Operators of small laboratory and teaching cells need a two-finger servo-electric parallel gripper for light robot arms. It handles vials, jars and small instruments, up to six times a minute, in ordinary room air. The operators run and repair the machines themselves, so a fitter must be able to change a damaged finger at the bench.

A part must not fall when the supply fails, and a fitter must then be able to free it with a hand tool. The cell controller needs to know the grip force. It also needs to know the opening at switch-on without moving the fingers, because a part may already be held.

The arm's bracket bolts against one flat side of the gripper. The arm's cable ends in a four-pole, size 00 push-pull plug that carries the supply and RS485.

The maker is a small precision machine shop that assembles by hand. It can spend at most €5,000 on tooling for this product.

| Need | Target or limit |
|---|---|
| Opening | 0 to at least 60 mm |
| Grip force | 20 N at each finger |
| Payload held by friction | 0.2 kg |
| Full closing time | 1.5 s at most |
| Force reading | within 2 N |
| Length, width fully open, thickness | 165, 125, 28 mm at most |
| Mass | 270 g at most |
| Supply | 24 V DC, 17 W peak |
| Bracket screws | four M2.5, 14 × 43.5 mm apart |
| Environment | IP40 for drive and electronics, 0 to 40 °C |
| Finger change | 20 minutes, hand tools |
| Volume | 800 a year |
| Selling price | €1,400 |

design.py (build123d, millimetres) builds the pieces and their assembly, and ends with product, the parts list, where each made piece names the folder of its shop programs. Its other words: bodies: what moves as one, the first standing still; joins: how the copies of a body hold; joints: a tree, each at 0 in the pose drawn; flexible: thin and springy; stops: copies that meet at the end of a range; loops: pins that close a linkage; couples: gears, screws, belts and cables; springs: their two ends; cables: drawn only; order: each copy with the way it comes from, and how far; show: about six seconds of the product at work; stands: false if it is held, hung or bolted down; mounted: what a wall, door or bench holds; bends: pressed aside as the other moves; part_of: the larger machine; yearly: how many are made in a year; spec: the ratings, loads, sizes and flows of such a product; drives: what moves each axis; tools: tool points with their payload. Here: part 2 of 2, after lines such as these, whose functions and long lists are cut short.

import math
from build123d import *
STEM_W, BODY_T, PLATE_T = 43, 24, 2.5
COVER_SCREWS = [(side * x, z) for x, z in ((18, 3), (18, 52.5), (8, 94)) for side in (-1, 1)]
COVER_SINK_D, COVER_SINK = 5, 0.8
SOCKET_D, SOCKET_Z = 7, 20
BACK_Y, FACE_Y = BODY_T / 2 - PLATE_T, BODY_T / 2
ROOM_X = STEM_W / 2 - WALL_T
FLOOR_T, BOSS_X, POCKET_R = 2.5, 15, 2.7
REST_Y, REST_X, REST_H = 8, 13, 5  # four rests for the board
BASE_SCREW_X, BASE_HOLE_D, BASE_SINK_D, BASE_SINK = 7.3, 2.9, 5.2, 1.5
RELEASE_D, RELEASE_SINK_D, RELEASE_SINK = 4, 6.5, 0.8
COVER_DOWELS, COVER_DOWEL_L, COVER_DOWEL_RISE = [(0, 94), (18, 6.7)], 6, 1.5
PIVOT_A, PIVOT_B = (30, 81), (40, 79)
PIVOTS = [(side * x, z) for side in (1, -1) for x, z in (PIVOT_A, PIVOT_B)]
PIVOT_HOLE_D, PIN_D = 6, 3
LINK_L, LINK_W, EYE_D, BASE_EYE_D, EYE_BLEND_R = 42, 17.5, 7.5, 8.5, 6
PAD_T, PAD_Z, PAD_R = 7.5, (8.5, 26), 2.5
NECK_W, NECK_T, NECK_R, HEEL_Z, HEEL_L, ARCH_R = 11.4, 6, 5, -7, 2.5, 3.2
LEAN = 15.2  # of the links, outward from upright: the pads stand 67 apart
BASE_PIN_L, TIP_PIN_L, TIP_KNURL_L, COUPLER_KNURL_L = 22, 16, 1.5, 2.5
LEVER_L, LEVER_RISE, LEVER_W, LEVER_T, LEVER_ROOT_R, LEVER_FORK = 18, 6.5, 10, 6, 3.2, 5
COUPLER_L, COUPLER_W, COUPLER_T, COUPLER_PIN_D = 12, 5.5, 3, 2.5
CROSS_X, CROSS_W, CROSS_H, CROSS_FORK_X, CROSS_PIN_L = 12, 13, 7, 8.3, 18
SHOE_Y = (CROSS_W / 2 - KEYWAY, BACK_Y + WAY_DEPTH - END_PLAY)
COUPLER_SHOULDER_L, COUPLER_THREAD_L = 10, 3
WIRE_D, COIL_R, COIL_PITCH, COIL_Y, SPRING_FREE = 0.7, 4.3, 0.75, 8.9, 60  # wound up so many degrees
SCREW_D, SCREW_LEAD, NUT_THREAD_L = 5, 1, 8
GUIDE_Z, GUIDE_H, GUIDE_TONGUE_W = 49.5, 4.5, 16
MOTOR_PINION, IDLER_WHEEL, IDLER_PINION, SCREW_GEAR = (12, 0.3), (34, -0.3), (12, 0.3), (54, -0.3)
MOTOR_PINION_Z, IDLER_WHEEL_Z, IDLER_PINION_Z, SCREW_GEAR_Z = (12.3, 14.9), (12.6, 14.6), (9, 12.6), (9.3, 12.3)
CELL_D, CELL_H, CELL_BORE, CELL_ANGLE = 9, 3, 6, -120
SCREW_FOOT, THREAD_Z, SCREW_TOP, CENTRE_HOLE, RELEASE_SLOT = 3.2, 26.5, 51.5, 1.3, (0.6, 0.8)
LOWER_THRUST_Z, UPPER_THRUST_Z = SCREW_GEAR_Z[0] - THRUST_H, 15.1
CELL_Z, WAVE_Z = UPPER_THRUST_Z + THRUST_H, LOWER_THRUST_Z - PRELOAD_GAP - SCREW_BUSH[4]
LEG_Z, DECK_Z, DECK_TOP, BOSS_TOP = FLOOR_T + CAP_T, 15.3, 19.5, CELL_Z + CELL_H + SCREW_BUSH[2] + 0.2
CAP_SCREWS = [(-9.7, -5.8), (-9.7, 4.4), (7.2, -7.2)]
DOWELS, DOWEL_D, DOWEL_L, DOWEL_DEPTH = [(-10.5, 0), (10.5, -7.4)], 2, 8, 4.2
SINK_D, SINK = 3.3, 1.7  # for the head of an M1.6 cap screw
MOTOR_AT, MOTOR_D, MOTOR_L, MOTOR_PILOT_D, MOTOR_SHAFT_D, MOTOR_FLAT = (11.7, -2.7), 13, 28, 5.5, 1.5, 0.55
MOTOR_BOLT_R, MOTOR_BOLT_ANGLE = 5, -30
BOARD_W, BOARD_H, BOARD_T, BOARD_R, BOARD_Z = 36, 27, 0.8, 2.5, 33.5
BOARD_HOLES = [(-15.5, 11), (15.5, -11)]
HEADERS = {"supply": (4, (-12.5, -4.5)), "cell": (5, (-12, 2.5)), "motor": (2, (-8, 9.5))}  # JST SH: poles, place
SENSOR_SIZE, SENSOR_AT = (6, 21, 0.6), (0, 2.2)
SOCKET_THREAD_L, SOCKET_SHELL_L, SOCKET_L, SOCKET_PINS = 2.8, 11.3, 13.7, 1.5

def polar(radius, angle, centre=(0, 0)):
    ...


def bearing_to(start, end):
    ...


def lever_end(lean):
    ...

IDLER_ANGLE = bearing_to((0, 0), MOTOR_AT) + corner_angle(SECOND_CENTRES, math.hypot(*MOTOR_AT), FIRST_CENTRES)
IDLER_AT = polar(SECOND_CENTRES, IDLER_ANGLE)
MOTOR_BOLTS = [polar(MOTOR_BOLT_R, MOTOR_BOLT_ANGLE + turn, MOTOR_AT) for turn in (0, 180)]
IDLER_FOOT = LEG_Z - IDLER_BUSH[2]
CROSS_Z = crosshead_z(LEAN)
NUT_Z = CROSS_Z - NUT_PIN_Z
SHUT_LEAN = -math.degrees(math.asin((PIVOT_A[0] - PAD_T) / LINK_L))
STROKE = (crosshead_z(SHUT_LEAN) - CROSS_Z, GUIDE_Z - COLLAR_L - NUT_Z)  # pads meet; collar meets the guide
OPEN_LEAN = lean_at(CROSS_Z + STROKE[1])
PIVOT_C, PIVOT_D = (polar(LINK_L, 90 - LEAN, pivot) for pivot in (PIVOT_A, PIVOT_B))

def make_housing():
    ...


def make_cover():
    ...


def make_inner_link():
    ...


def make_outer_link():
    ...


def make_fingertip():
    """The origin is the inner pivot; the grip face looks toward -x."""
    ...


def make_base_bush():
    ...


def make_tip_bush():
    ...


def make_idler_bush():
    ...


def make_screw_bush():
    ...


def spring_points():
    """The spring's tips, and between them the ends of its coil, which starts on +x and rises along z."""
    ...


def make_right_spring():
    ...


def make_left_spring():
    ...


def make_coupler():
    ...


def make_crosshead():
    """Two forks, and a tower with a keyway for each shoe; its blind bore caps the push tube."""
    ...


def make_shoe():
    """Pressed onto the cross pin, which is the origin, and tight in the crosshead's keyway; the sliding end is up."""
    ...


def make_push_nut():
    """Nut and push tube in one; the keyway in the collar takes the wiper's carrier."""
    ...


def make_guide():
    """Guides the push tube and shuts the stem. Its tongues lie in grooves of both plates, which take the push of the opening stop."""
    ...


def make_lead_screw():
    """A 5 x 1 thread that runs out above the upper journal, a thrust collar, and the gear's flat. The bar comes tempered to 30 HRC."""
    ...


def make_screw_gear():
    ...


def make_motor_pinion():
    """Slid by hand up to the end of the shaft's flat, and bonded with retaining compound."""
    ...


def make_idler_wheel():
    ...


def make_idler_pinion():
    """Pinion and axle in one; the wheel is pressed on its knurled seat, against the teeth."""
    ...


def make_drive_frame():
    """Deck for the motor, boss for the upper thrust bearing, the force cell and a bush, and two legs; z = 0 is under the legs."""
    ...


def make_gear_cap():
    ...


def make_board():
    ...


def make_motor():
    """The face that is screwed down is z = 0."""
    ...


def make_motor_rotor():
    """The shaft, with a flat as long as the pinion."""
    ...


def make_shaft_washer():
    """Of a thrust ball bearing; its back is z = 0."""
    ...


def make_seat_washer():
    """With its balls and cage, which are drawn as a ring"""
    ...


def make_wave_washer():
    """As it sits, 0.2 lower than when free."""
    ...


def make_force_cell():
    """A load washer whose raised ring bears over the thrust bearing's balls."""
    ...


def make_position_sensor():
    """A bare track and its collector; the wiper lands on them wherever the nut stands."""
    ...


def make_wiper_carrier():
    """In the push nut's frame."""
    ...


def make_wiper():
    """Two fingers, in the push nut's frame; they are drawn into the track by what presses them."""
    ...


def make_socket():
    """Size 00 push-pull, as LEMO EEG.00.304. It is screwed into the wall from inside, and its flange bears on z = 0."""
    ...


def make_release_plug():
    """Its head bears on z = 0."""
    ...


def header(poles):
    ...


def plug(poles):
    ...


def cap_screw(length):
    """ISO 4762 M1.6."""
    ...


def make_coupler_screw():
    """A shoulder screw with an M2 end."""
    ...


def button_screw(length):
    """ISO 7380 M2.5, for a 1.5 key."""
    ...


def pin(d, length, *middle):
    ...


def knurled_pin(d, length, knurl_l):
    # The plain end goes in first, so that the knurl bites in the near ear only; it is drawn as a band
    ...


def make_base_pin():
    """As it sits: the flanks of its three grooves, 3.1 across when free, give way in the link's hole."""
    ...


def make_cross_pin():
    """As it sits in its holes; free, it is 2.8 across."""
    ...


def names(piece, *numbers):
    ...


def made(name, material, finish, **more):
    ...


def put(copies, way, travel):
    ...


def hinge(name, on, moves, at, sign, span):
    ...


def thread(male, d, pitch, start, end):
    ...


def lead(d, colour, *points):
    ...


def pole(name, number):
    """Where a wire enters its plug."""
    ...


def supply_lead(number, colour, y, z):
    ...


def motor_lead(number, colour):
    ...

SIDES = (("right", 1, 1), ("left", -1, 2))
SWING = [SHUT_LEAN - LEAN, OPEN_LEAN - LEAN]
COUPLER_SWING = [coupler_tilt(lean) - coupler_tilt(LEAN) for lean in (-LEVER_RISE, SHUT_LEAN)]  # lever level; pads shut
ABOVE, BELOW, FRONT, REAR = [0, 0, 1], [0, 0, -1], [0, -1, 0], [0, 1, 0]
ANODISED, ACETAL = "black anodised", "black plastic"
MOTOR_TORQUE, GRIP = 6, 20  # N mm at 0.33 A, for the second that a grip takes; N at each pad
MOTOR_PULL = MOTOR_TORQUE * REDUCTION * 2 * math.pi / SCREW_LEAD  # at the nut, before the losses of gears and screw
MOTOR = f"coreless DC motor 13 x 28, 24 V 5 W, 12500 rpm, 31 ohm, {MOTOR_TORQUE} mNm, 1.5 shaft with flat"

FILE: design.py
WIPER = "potentiometer wiper, two precious-metal fingers on an insulating carrier"
THRUST = "miniature grooved thrust ball bearing F5-10M, 5 x 10 x 4, C0 830 N"
SPRING_PLACES = [Pos(sign * PIVOT_A[0], COIL_Y, PIVOT_A[1]) * Rot(90, 0, 0) * Rot(0, 0, -90) for _, sign, _ in SIDES]

bodies = {
    "frame": ["Housing-1"],
    "rotor": ["Motor rotor-1", "Motor pinion-1"],
    "idler": ["Idler pinion-1", "Idler wheel-1"],
    "screw": ["Lead screw-1", "Screw gear-1", *names("Shaft washer", 1, 2)],
    "crosshead": ["Push nut-1", "Crosshead-1", "Cross pin-1", "Wiper carrier-1", "Wiper-1", *names("Shoe", 1, 2), *names("Coupler screw", 1, 2)],
}
joins = [
    ["Motor pinion-1", "Motor rotor-1", "glue"], ["Idler wheel-1", "Idler pinion-1", "press"],
    ["Idler bush-1", "Gear cap-1", "press"], ["Idler bush-2", "Drive frame-1", "press"],
    ["Screw bush-1", "Gear cap-1", "press"], ["Screw bush-2", "Drive frame-1", "press"],
    ["Wiper carrier-1", "Push nut-1", "glue"], ["Release plug-1", "Housing-1", "press"],
    ["Cross pin-1", "Crosshead-1", "press"], ["Cross pin-1", "Push nut-1", "press"],
    # The dowels are m6 in H7, a tap fit, and are trapped by the housing's floor or the cover
    *[[copy, "Drive frame-1", "press"] for copy in names("Dowel", 1, 2)],
    *[[copy, "Housing-1", "press"] for copy in names("Cover dowel", 1, 2)],
    *[["Cross pin-1", copy, "press"] for copy in names("Shoe", 1, 2)],
    *[[copy, "Housing-1", "press"] for copy in names("Base bush", 1, 2, 3, 4)],
    *[[copy, "Cover-1", "press"] for copy in names("Base bush", 5, 6, 7, 8)],
    ["Position sensor-1", "Board-1", "solder"],
    *[[f"{name.title()} header-1", "Board-1", "solder"] for name in HEADERS],
    # The plugs hold by their friction lock and pull out by hand
    *[[f"{name.title()} plug-1", f"{name.title()} header-1", "press"] for name in HEADERS],
]
joints = [
    {"name": "stroke", "type": "slide", "on": "frame", "moves": "crosshead", "at": [0, 0, GUIDE_Z], "axis": ABOVE, "range": list(STROKE)},
    {"name": "screw", "type": "hinge", "on": "frame", "moves": "screw", "at": [0, 0, DECK_Z], "axis": ABOVE},
    {"name": "idler", "type": "hinge", "on": "frame", "moves": "idler", "at": [*IDLER_AT, IDLER_PINION_Z[1]], "axis": ABOVE},
    {"name": "rotor", "type": "hinge", "on": "frame", "moves": "rotor", "at": [*MOTOR_AT, DECK_TOP], "axis": ABOVE},
]
loops, springs, finger_groups, link_steps, tip_steps = [], [], [], [], []
for side, sign, n in SIDES:
    inner, outer, tip, coupler = (f"{side} {part}" for part in ("inner link", "outer link", "fingertip", "coupler"))
    a, b, pin_side = 2 * n - 1, 2 * n, [0, -sign, 0]  # the left finger is the right one turned round
    bodies |= {
        inner: [f"Inner link-{n}", f"Base pin-{a}", f"Tip pin-{a}", f"Coupler pin-{n}"],
        outer: [f"Outer link-{n}", f"Base pin-{b}", f"Tip pin-{b}"],
        tip: [f"Fingertip-{n}", *names("Tip bush", a, b, a + 4, b + 4)],
        coupler: [f"Coupler-{n}"],
    }
    joins += [[copy, bodies[body][0], "press"] for body in (inner, outer, tip) for copy in bodies[body][1:]]
    joints += [
        hinge(f"{side} inner pivot", "frame", inner, PIVOT_A, sign, SWING),
        hinge(f"{side} outer pivot", "frame", outer, PIVOT_B, sign, SWING),
        hinge(f"{side} tip pivot", inner, tip, PIVOT_C, sign, [-SWING[1], -SWING[0]]),
        hinge(f"{side} coupler pivot", "crosshead", coupler, (CROSS_X, CROSS_Z), sign, COUPLER_SWING),
    ]
    loops += [{"between": [first, second], "at": [sign * x, 0, z], "axis": REAR}
              for first, second, (x, z) in ((coupler, inner, lever_end(LEAN)), (tip, outer, PIVOT_D))]
    spring = f"{side.title()} spring-1"
    foot, *_, arm = ((SPRING_PLACES[n - 1] * Pos(point.X, sign * point.Y, point.Z)).position for point in spring_points())
    springs += [{"copy": spring, "from": ["frame", list(foot)], "to": [inner, list(arm)]}]
    finger_groups += [
        {"group": inner, "steps": [{"put": [f"Inner link-{n}"]}, put(f"Base pin-{a}", pin_side, 25),
                                   put(f"Coupler-{n}", BELOW, 10), put(f"Coupler pin-{n}", pin_side, 15)]},
        {"group": outer, "steps": [{"put": [f"Outer link-{n}"]}, put(f"Base pin-{b}", pin_side, 25)]},
        {"group": tip, "steps": [{"put": [f"Fingertip-{n}"]}, put(names("Tip bush", a, b), REAR, 8), put(names("Tip bush", a + 4, b + 4), FRONT, 8)]},
    ]
    # The inner link goes into its bush leaning outward, where its spring is slack; swinging it in winds the spring and brings the coupler into its fork
    link_steps += [put(spring, FRONT, 25),
                   {**put(f"@{inner}", FRONT, 30), "turn": {"at": [sign * PIVOT_A[0], 0, PIVOT_A[1]], "axis": [0, sign, 0], "angle": SPRING_FREE}},
                   put(f"Coupler screw-{n}", FRONT, 20), put(f"@{outer}", FRONT, 30)]
    tip_steps += [put(f"@{tip}", ABOVE, 20), put(f"Tip pin-{a}", pin_side, 20), put(f"Tip pin-{b}", pin_side, 20)]

product = {
    "name": "Servo electric parallel gripper",
    "yearly": 800,
    "pieces": {
        **made("Housing", "aluminium 6061-T6", ANODISED),
        **made("Cover", "aluminium 6061-T6", ANODISED),
        **made("Inner link", "aluminium 7075-T6", ANODISED),
        **made("Outer link", "aluminium 7075-T6", ANODISED),
        **made("Fingertip", "aluminium 7075-T6", ANODISED),
        **made("Base bush", "acetal (POM)", ACETAL),
        **made("Tip bush", "acetal (POM)", ACETAL),
        **made("Guide", "acetal (POM)", ACETAL),
        **made("Shoe", "acetal (POM)", ACETAL),
        **made("Right spring", "spring steel", "blackened steel", flexible=True),
        **made("Left spring", "spring steel", "blackened steel", flexible=True),
        **made("Coupler", "phosphor bronze", "bronze"),
        **made("Crosshead", "aluminium 7075-T6", ANODISED),
        **made("Push nut", "phosphor bronze", "bronze", threads=[thread(False, SCREW_D, SCREW_LEAD, (0, 0, 0), (0, 0, NUT_THREAD_L))]),
        **made("Lead screw", "alloy steel 42CrMo4", "steel", threads=[thread(True, SCREW_D, SCREW_LEAD, (0, 0, THREAD_Z - SCREW_FOOT), (0, 0, SCREW_TOP - SCREW_FOOT))]),
        **made("Screw gear", "brass C360", "brass"),
        **made("Idler wheel", "brass C360", "brass"),
        **made("Idler pinion", "alloy steel 42CrMo4", "steel"),
        **made("Motor pinion", "alloy steel 42CrMo4", "steel"),
        **made("Idler bush", "phosphor bronze", "bronze"),
        **made("Screw bush", "phosphor bronze", "bronze"),
        **made("Drive frame", "aluminium 6061-T6", "aluminium"),
        **made("Gear cap", "aluminium 6061-T6", "aluminium"),
        **made("Board", "FR4", "green plastic"),
        "Motor": {"bought": MOTOR, "material": "steel", "finish": "steel", "grams": 16,
                  "threads": [thread(False, 1.6, 0.35, (*at, 0), (*at, 2.5)) for at in (polar(MOTOR_BOLT_R, MOTOR_BOLT_ANGLE + turn) for turn in (0, 180))]},
        "Motor rotor": {"bought": MOTOR, "material": "steel", "finish": "steel", "grams": 0.17},
        "Shaft washer": {"bought": THRUST, "material": "steel", "finish": "steel", "grams": 0.5},
        "Seat washer": {"bought": THRUST, "material": "steel", "finish": "steel", "grams": 0.7},
        "Wave washer": {"bought": "bearing preload wave washer 7.7 x 9.8 x 0.15, 1.0 high when free, 7 N at 0.8", "material": "spring steel", "finish": "steel", "grams": 0.03, "flexible": True},
        "Force cell": {"bought": "strain-gauge load washer 9 x 6 x 3, 500 N, 1 k bridge, with screened lead", "material": "stainless steel", "finish": "stainless steel", "grams": 0.8},
        "Position sensor": {"bought": "linear position sensor, 10 k conductive-plastic potentiometer track, 17 mm travel", "material": "plastic", "finish": "black plastic", "grams": 0.15},
        "Wiper carrier": {"bought": WIPER, "material": "PBT-GF30", "finish": "white plastic", "grams": 0.03},
        "Wiper": {"bought": WIPER, "material": "nickel silver", "finish": "steel", "flexible": True},
        "Release plug": {"bought": "push-in blanking plug for a 4 mm hole", "material": "LDPE", "finish": "black plastic", "grams": 0.04},
        "Socket": {"bought": "keyed 4-pole push-pull panel socket, size 00 (LEMO EEG.00.304 type), M7 x 0.5, rear mounting, 2 A", "material": "brass", "finish": "black", "grams": 2.5,
                   "threads": [thread(True, SOCKET_D, 0.5, (0, 0, 0), (0, 0, -SOCKET_THREAD_L))]},
        **{f"{name.title()} {half}": {"bought": f"JST SH {poles}-pole {half}, 50 V 1 A", "material": "plastic", "finish": "white plastic", "grams": 0.1}
           for name, (poles, _) in HEADERS.items() for half in ("header", "plug")},
        # Screws and socket go in with medium threadlocker; gears, bearings, lead screw and couplers are greased
        "Cover screw": {"bought": "ISO7380 M2.5x6", "finish": "stainless steel"},
        "Base screw": {"bought": "ISO7380 M2.5x5", "finish": "stainless steel"},
        "Coupler screw": {"bought": "hardened shoulder screw 2.5 x 10, M2 x 3", "material": "steel", "finish": "blackened steel", "grams": 0.65,
                          "threads": [thread(True, 2, 0.4, (0, 0, -COUPLER_SHOULDER_L), (0, 0, -COUPLER_SHOULDER_L - COUPLER_THREAD_L))]},
        "Cap screw": {"bought": "ISO4762 M1.6x6"},
        "Motor screw": {"bought": "ISO4762 M1.6x4"},
        "Board screw": {"bought": "ISO4762 M1.6x2.5"},
        "Base pin": {"bought": "centre-grooved pin ISO 8742 3 x 22", "material": "steel", "finish": "blackened steel", "grams": 1.2},
        "Tip pin": {"bought": "hardened hinge pin 3 x 16, knurled at one end", "material": "steel", "finish": "blackened steel", "grams": 0.88},
        "Coupler pin": {"bought": "hardened hinge pin 2.5 x 10, knurled at one end", "material": "steel", "finish": "steel", "grams": 0.38},
        "Cross pin": {"bought": "slotted pin ISO 8752 2.5 x 18", "material": "steel", "finish": "blackened steel", "grams": 0.43},
        "Dowel": {"bought": "ISO2338 2x8"},
        "Cover dowel": {"bought": "ISO2338 2x6"},
    },
    "bodies": bodies,
    "joins": joins,
    "joints": joints,
    "loops": loops,
    "springs": springs,
    "bends": [["Wiper-1", "Position sensor-1"]],
    "couples": [
        {"follows": "screw", "drive": "stroke", "ratio": -360 / SCREW_LEAD, "between": ["Lead screw-1", "Push nut-1"]},
        {"follows": "idler", "drive": "screw", "ratio": -SCREW_GEAR[0] / IDLER_PINION[0], "between": ["Idler pinion-1", "Screw gear-1"]},
        {"follows": "rotor", "drive": "idler", "ratio": -IDLER_WHEEL[0] / MOTOR_PINION[0], "between": ["Motor pinion-1", "Idler wheel-1"]},
    ],
    "stops": [
        {"joint": "stroke", "at": STROKE[0], "between": ["Fingertip-1", "Fingertip-2"]},
        {"joint": "stroke", "at": STROKE[1], "between": ["Push nut-1", "Guide-1"]},
    ],
    # 6 mNm x 12.75 x 0.81 (gears) x 0.29 (screw) x 2 pi / 1 mm = 113 N; 110 N is 20 N at each pad after the springs and the pins' friction.
    # The controller allows a mean of 0.42 A, which is 7.5 mNm and the peak, to break a grip loose. The screw's 4.2 degree lead angle locks it.
    "drives": [{"joint": "stroke", "by": ["Motor-1", "Motor rotor-1"], "rated": 110, "peak": 140, "speed": 15, "brake": False}],
    "tools": [{"on": "Fingertip-1", "at": [PIVOT_C[0] - PAD_T, 0, PIVOT_C[1] + sum(PAD_Z) / 2], "payload_kg": 0.2}],
    # 24 V, 0.7 A at most: from the robot through the socket and the supply plug (+24 V, 0 V, RS485 A and B) to the board's 1 A fuse.
    # 3.3 V, 60 mA: the board's step-down converter, for controller, transceiver, amplifier and both sensors.
    # Motor: the board's H-bridge, by two leads from the motor plug. It switches at 100 kHz, cuts the 0.73 A of a stall off at 0.53 A
    # whatever the controller asks, and lets go when the controller's independent watchdog resets it.
    # Force cell: the board's amplifier, by a screened four-core lead to the cell plug.
    # Position sensor: soldered to the board, on an analogue input. There is no brake or stop button: the screw holds when the supply is cut.
    # Each lead comes fitted to its motor, cell or socket, with its contacts crimped on; the order puts the plugs in on their own
    "cables": [
        supply_lead(1, "red", -1, 1), supply_lead(2, "black", -1, -1), supply_lead(3, "yellow", 1, 1), supply_lead(4, "green", 1, -1),
        motor_lead(1, "red"), motor_lead(2, "black"),
        lead(1.2, "grey", ((*polar(CELL_D / 2, CELL_ANGLE), CELL_Z + CELL_H / 2), (*polar(1, CELL_ANGLE), 0)), ((-6, -8, 25), (-0.4, 0, 1)), ((-9, -7, 32), (-0.4, 0.3, 1)),
             (pole("cell", 3), REAR)),
    ],
    # The drive is stacked upside down in its frame, in one pass; grease holds the wave washer in the cap. It goes into the housing with
    # one hand on the frame and one on the guide, whose flats hold the crosshead square. The links follow one at a time, each on one pin.
    # For service, each finger lifts out after the cover and its coupler screw, and the drive after the plugs and two screws; no pin has to be drawn
    "order": [
        {"group": "cap", "steps": [{"put": ["Gear cap-1"]}, put(["Idler bush-1", "Screw bush-1"], ABOVE, 6), put("Wave washer-1", ABOVE, 6)]},
        {"group": "motor", "steps": [{"put": ["Motor-1", "Motor rotor-1"]}, put("Motor pinion-1", BELOW, 6)]},
        {"group": "idler", "steps": [{"put": ["Idler pinion-1"]}, put("Idler wheel-1", ABOVE, 8)]},
        {"group": "nut", "steps": [
            {"put": ["Push nut-1"]}, put(["Wiper carrier-1", "Wiper-1"], REAR, 5), put("Guide-1", ABOVE, 35), put("Crosshead-1", ABOVE, 10),
            put("Cross pin-1", FRONT, 20), put("Shoe-1", FRONT, 8), put("Shoe-2", REAR, 8),
        ]},
        {"group": "drive", "steps": [
            {"put": ["Drive frame-1"]}, put("Screw bush-2", ABOVE, 6), put(["Idler bush-2", *names("Dowel", 1, 2)], BELOW, 15),
            put("@motor", ABOVE, 15), put(names("Motor screw", 1, 2), BELOW, 15),
            put("Force cell-1", BELOW, 20), put(["Seat washer-2", "Shaft washer-2"], BELOW, 15), put("Lead screw-1", BELOW, 50),
            put("@idler", BELOW, 15), put("Screw gear-1", BELOW, 15), put(["Shaft washer-1", "Seat washer-1"], BELOW, 10),
            put("@cap", BELOW, 8), put(names("Cap screw", 1, 2, 3), BELOW, 10), put("@nut", ABOVE, 15),
        ]},
        *finger_groups,
        {"group": "board", "steps": [{"put": ["Board-1"]}, put("Position sensor-1", FRONT, 5), put([f"{name.title()} header-1" for name in HEADERS], FRONT, 8)]},
        {"group": "cover", "steps": [{"put": ["Cover-1"]}, put(names("Base bush", 5, 6, 7, 8), REAR, 5)]},
        {"put": ["Housing-1"]}, put(names("Base bush", 1, 2, 3, 4), FRONT, 25), put(names("Cover dowel", 1, 2), FRONT, 8),
        put("@board", FRONT, 25), put(names("Board screw", 1, 2), FRONT, 25),
        {"put": ["Socket-1"], "path": [[5, 0, 0], [0, -20, 0]]},
        put("@drive", FRONT, 30), put(names("Base screw", 1, 2), BELOW, 10), put("Release plug-1", BELOW, 5),
        put([f"{name.title()} plug-1" for name in HEADERS], FRONT, 20),
        *link_steps,
        put("@cover", FRONT, 10), put(names("Cover screw", 1, 2, 3, 4, 5, 6), FRONT, 10),
        *tip_steps,
    ],
    "show": [
        {"move": {"stroke": STROKE[1]}, "seconds": 0.4},
        {"move": {"stroke": STROKE[0]}, "seconds": 1.3},
        {"move": {"stroke": STROKE[1]}, "seconds": 1.3},
        {"move": {"stroke": STROKE[0] * 0.6}, "seconds": 1},
        {"move": {"stroke": STROKE[0] * 0.6}, "seconds": 1},
        {"move": {"stroke": 0}, "seconds": 1},
    ],
    "stands": False,
    "mounted": ["Housing-1"],
    "part_of": "robot arm",
    "spec": {
        "size": [2 * PIVOT_D[0] + EYE_D, BODY_T, 147.5], "grams": 231, "volts": 24, "watts": 17, "ip": 40,  # 17 W is the peak; it takes 5 W moving and 0.7 W holding
        "mates": [["Housing-1", "M2.5"]],
        # The moments of both fingers, taken together at the right one, against the motor's pull before losses
        "work": [{"drive": "stroke", "by": "motor", "out": "right inner pivot", "travel": OPEN_LEAN - SHUT_LEAN, "newtons": 2 * GRIP * LINK_L, "rated": MOTOR_PULL}],
        "loads": [{"on": f"Fingertip-{n}", "newtons": GRIP, "way": [sign, 0, 0], "at": [sign * (PIVOT_C[0] - PAD_T), 0, PIVOT_C[1] + sum(PAD_Z) / 2]} for _, sign, n in SIDES],
    },
}

if __name__ == "__main__":
    inner_link, outer_link, fingertip, coupler = make_inner_link(), make_outer_link(), make_fingertip(), make_coupler()
    base_bush, tip_bush, idler_bush, screw_bush = make_base_bush(), make_tip_bush(), make_idler_bush(), make_screw_bush()
    shoe, shaft_washer, seat_washer = make_shoe(), make_shaft_washer(), make_seat_washer()
    base_pin, frame_dowel, cover_dowel = make_base_pin(), pin(DOWEL_D, DOWEL_L), pin(DOWEL_D, COVER_DOWEL_L)
    tip_pin, coupler_pin = knurled_pin(PIN_D, TIP_PIN_L, TIP_KNURL_L), knurled_pin(COUPLER_PIN_D, LEVER_W, COUPLER_KNURL_L)
    cover_screw, base_screw, board_screw = button_screw(6), button_screw(5), cap_screw(2.5)
    coupler_screw, leg_screw, motor_screw = make_coupler_screw(), cap_screw(6), cap_screw(4)

    hands, forward, backward, flipped = (Rot(0, 0, 0), Rot(0, 0, 180)), Rot(90, 0, 0), Rot(-90, 0, 0), Rot(180, 0, 0)
    tip_pivots = [(sign * x, z) for sign in (1, -1) for x, z in (PIVOT_C, PIVOT_D)]
    lever_x, lever_z = lever_end(LEAN)
    coupler_place = Pos((lever_x + CROSS_X) / 2, 0, (lever_z + CROSS_Z) / 2) * Rot(0, 90 - bearing_to((CROSS_X, CROSS_Z), (lever_x, lever_z)), 0) * forward
    to_motor = bearing_to(IDLER_AT, MOTOR_AT)
    rotor_turn = Rot(0, 0, to_motor + 180 + 180 / MOTOR_PINION[0])
    thrusts = [Pos(0, 0, SCREW_GEAR_Z[0]) * flipped, Pos(0, 0, UPPER_THRUST_Z)]
    board_face = Pos(0, REST_Y - BOARD_T, BOARD_Z) * forward
    on_board = {name: board_face * Pos(*at) for name, (_, at) in HEADERS.items()}

    assembly = Compound(children=[
        Pos(0, 0, 0) * make_housing(),  # Housing-1
        Pos(0, -BACK_Y, 0) * forward * make_cover(),  # Cover-1
        *[Pos(x, COVER_SINK - FACE_Y, z) * forward * cover_screw for x, z in COVER_SCREWS],  # Cover screw
        *[Pos(x, -BACK_Y - COVER_DOWEL_RISE, z) * backward * cover_dowel for x, z in COVER_DOWELS],  # Cover dowel
        *[Pos(x, y, z) * way * base_bush for y, way in ((BACK_Y, forward), (-BACK_Y, backward)) for x, z in PIVOTS],  # Base bush
        *[hand * Pos(PIVOT_A[0], 0, PIVOT_A[1]) * Rot(0, LEAN, 0) * inner_link for hand in hands],  # Inner link
        *[hand * Pos(PIVOT_B[0], 0, PIVOT_B[1]) * Rot(0, LEAN, 0) * outer_link for hand in hands],  # Outer link
        *[hand * Pos(PIVOT_C[0], 0, PIVOT_C[1]) * fingertip for hand in hands],  # Fingertip
        *[Pos(x, y, z) * way * tip_bush for y, way in ((NECK_W / 2, backward), (-NECK_W / 2, forward)) for x, z in tip_pivots],  # Tip bush
        *[Pos(x, BASE_PIN_L / 2, z) * forward * base_pin for x, z in PIVOTS],  # Base pin
        *[hand * Pos(x, TIP_PIN_L / 2, z) * forward * tip_pin for hand in hands for x, z in (PIVOT_C, PIVOT_D)],  # Tip pin
        *[hand * coupler_place * coupler for hand in hands],  # Coupler
        *[hand * Pos(lever_x, LEVER_W / 2, lever_z) * forward * coupler_pin for hand in hands],  # Coupler pin
        *[Pos(sign * CROSS_X, -CROSS_W / 2, CROSS_Z) * forward * coupler_screw for sign in (1, -1)],  # Coupler screw
        SPRING_PLACES[0] * make_right_spring(),  # Right spring-1
        SPRING_PLACES[1] * make_left_spring(),  # Left spring-1
        Pos(0, 0, CROSS_Z) * make_crosshead(),  # Crosshead-1
        *[hand * Pos(0, -SHOE_Y[0], CROSS_Z) * forward * shoe for hand in hands],  # Shoe
        Pos(0, CROSS_PIN_L / 2, CROSS_Z) * forward * make_cross_pin(),  # Cross pin-1
        Pos(0, 0, NUT_Z) * make_push_nut(),  # Push nut-1
        Pos(0, 0, GUIDE_Z) * make_guide(),  # Guide-1
        Pos(0, 0, SCREW_FOOT) * Rot(0, 0, IDLER_ANGLE) * make_lead_screw(),  # Lead screw-1
        Pos(0, 0, SCREW_GEAR_Z[0]) * Rot(0, 0, IDLER_ANGLE) * make_screw_gear(),  # Screw gear-1
        *[place * shaft_washer for place in thrusts],  # Shaft washer
        *[place * seat_washer for place in thrusts],  # Seat washer
        *[Pos(0, 0, z) * screw_bush for z in (WAVE_Z, BOSS_TOP)],  # Screw bush
        Pos(0, 0, WAVE_Z) * make_wave_washer(),  # Wave washer-1
        Pos(0, 0, CELL_Z) * make_force_cell(),  # Force cell-1
        Pos(*IDLER_AT, IDLER_FOOT) * Rot(0, 0, IDLER_ANGLE + 180 + 180 / IDLER_PINION[0]) * make_idler_pinion(),  # Idler pinion-1
        Pos(*IDLER_AT, IDLER_WHEEL_Z[1]) * Rot(0, 0, to_motor) * flipped * make_idler_wheel(),  # Idler wheel-1
        *[Pos(*IDLER_AT, z) * way * idler_bush for z, way in ((LEG_Z, Rot(0, 0, 0)), (DECK_Z, flipped))],  # Idler bush
        Pos(*MOTOR_AT, MOTOR_PINION_Z[0]) * rotor_turn * make_motor_pinion(),  # Motor pinion-1
        Pos(*MOTOR_AT, DECK_TOP) * make_motor(),  # Motor-1
        Pos(*MOTOR_AT, DECK_TOP) * rotor_turn * make_motor_rotor(),  # Motor rotor-1
        *[Pos(*at, DECK_Z + SINK) * flipped * motor_screw for at in MOTOR_BOLTS],  # Motor screw
        Pos(0, 0, LEG_Z) * make_drive_frame(),  # Drive frame-1
        Pos(0, 0, FLOOR_T) * make_gear_cap(),  # Gear cap-1
        *[Pos(*at, LEG_Z + DOWEL_DEPTH) * flipped * frame_dowel for at in DOWELS],  # Dowel
        *[Pos(*at, FLOOR_T + SINK) * flipped * leg_screw for at in CAP_SCREWS],  # Cap screw
        *[Pos(sign * BASE_SCREW_X, 0, BASE_SINK) * flipped * base_screw for sign in (1, -1)],  # Base screw
        Pos(0, 0, RELEASE_SINK) * flipped * make_release_plug(),  # Release plug-1
        Pos(0, REST_Y, BOARD_Z) * forward * make_board(),  # Board-1
        *[board_face * Pos(*at) * board_screw for at in BOARD_HOLES],  # Board screw
        board_face * Pos(*SENSOR_AT) * make_position_sensor(),  # Position sensor-1
        Pos(0, 0, NUT_Z) * make_wiper_carrier(),  # Wiper carrier-1
        Pos(0, 0, NUT_Z) * make_wiper(),  # Wiper-1
        on_board["supply"] * header(HEADERS["supply"][0]),  # Supply header-1
        on_board["supply"] * plug(HEADERS["supply"][0]),  # Supply plug-1
        on_board["cell"] * header(HEADERS["cell"][0]),  # Cell header-1
        on_board["cell"] * plug(HEADERS["cell"][0]),  # Cell plug-1
        on_board["motor"] * header(HEADERS["motor"][0]),  # Motor header-1
        on_board["motor"] * plug(HEADERS["motor"][0]),  # Motor plug-1
        Pos(-ROOM_X, 0, SOCKET_Z) * Rot(0, 90, 0) * make_socket(),  # Socket-1
    ])
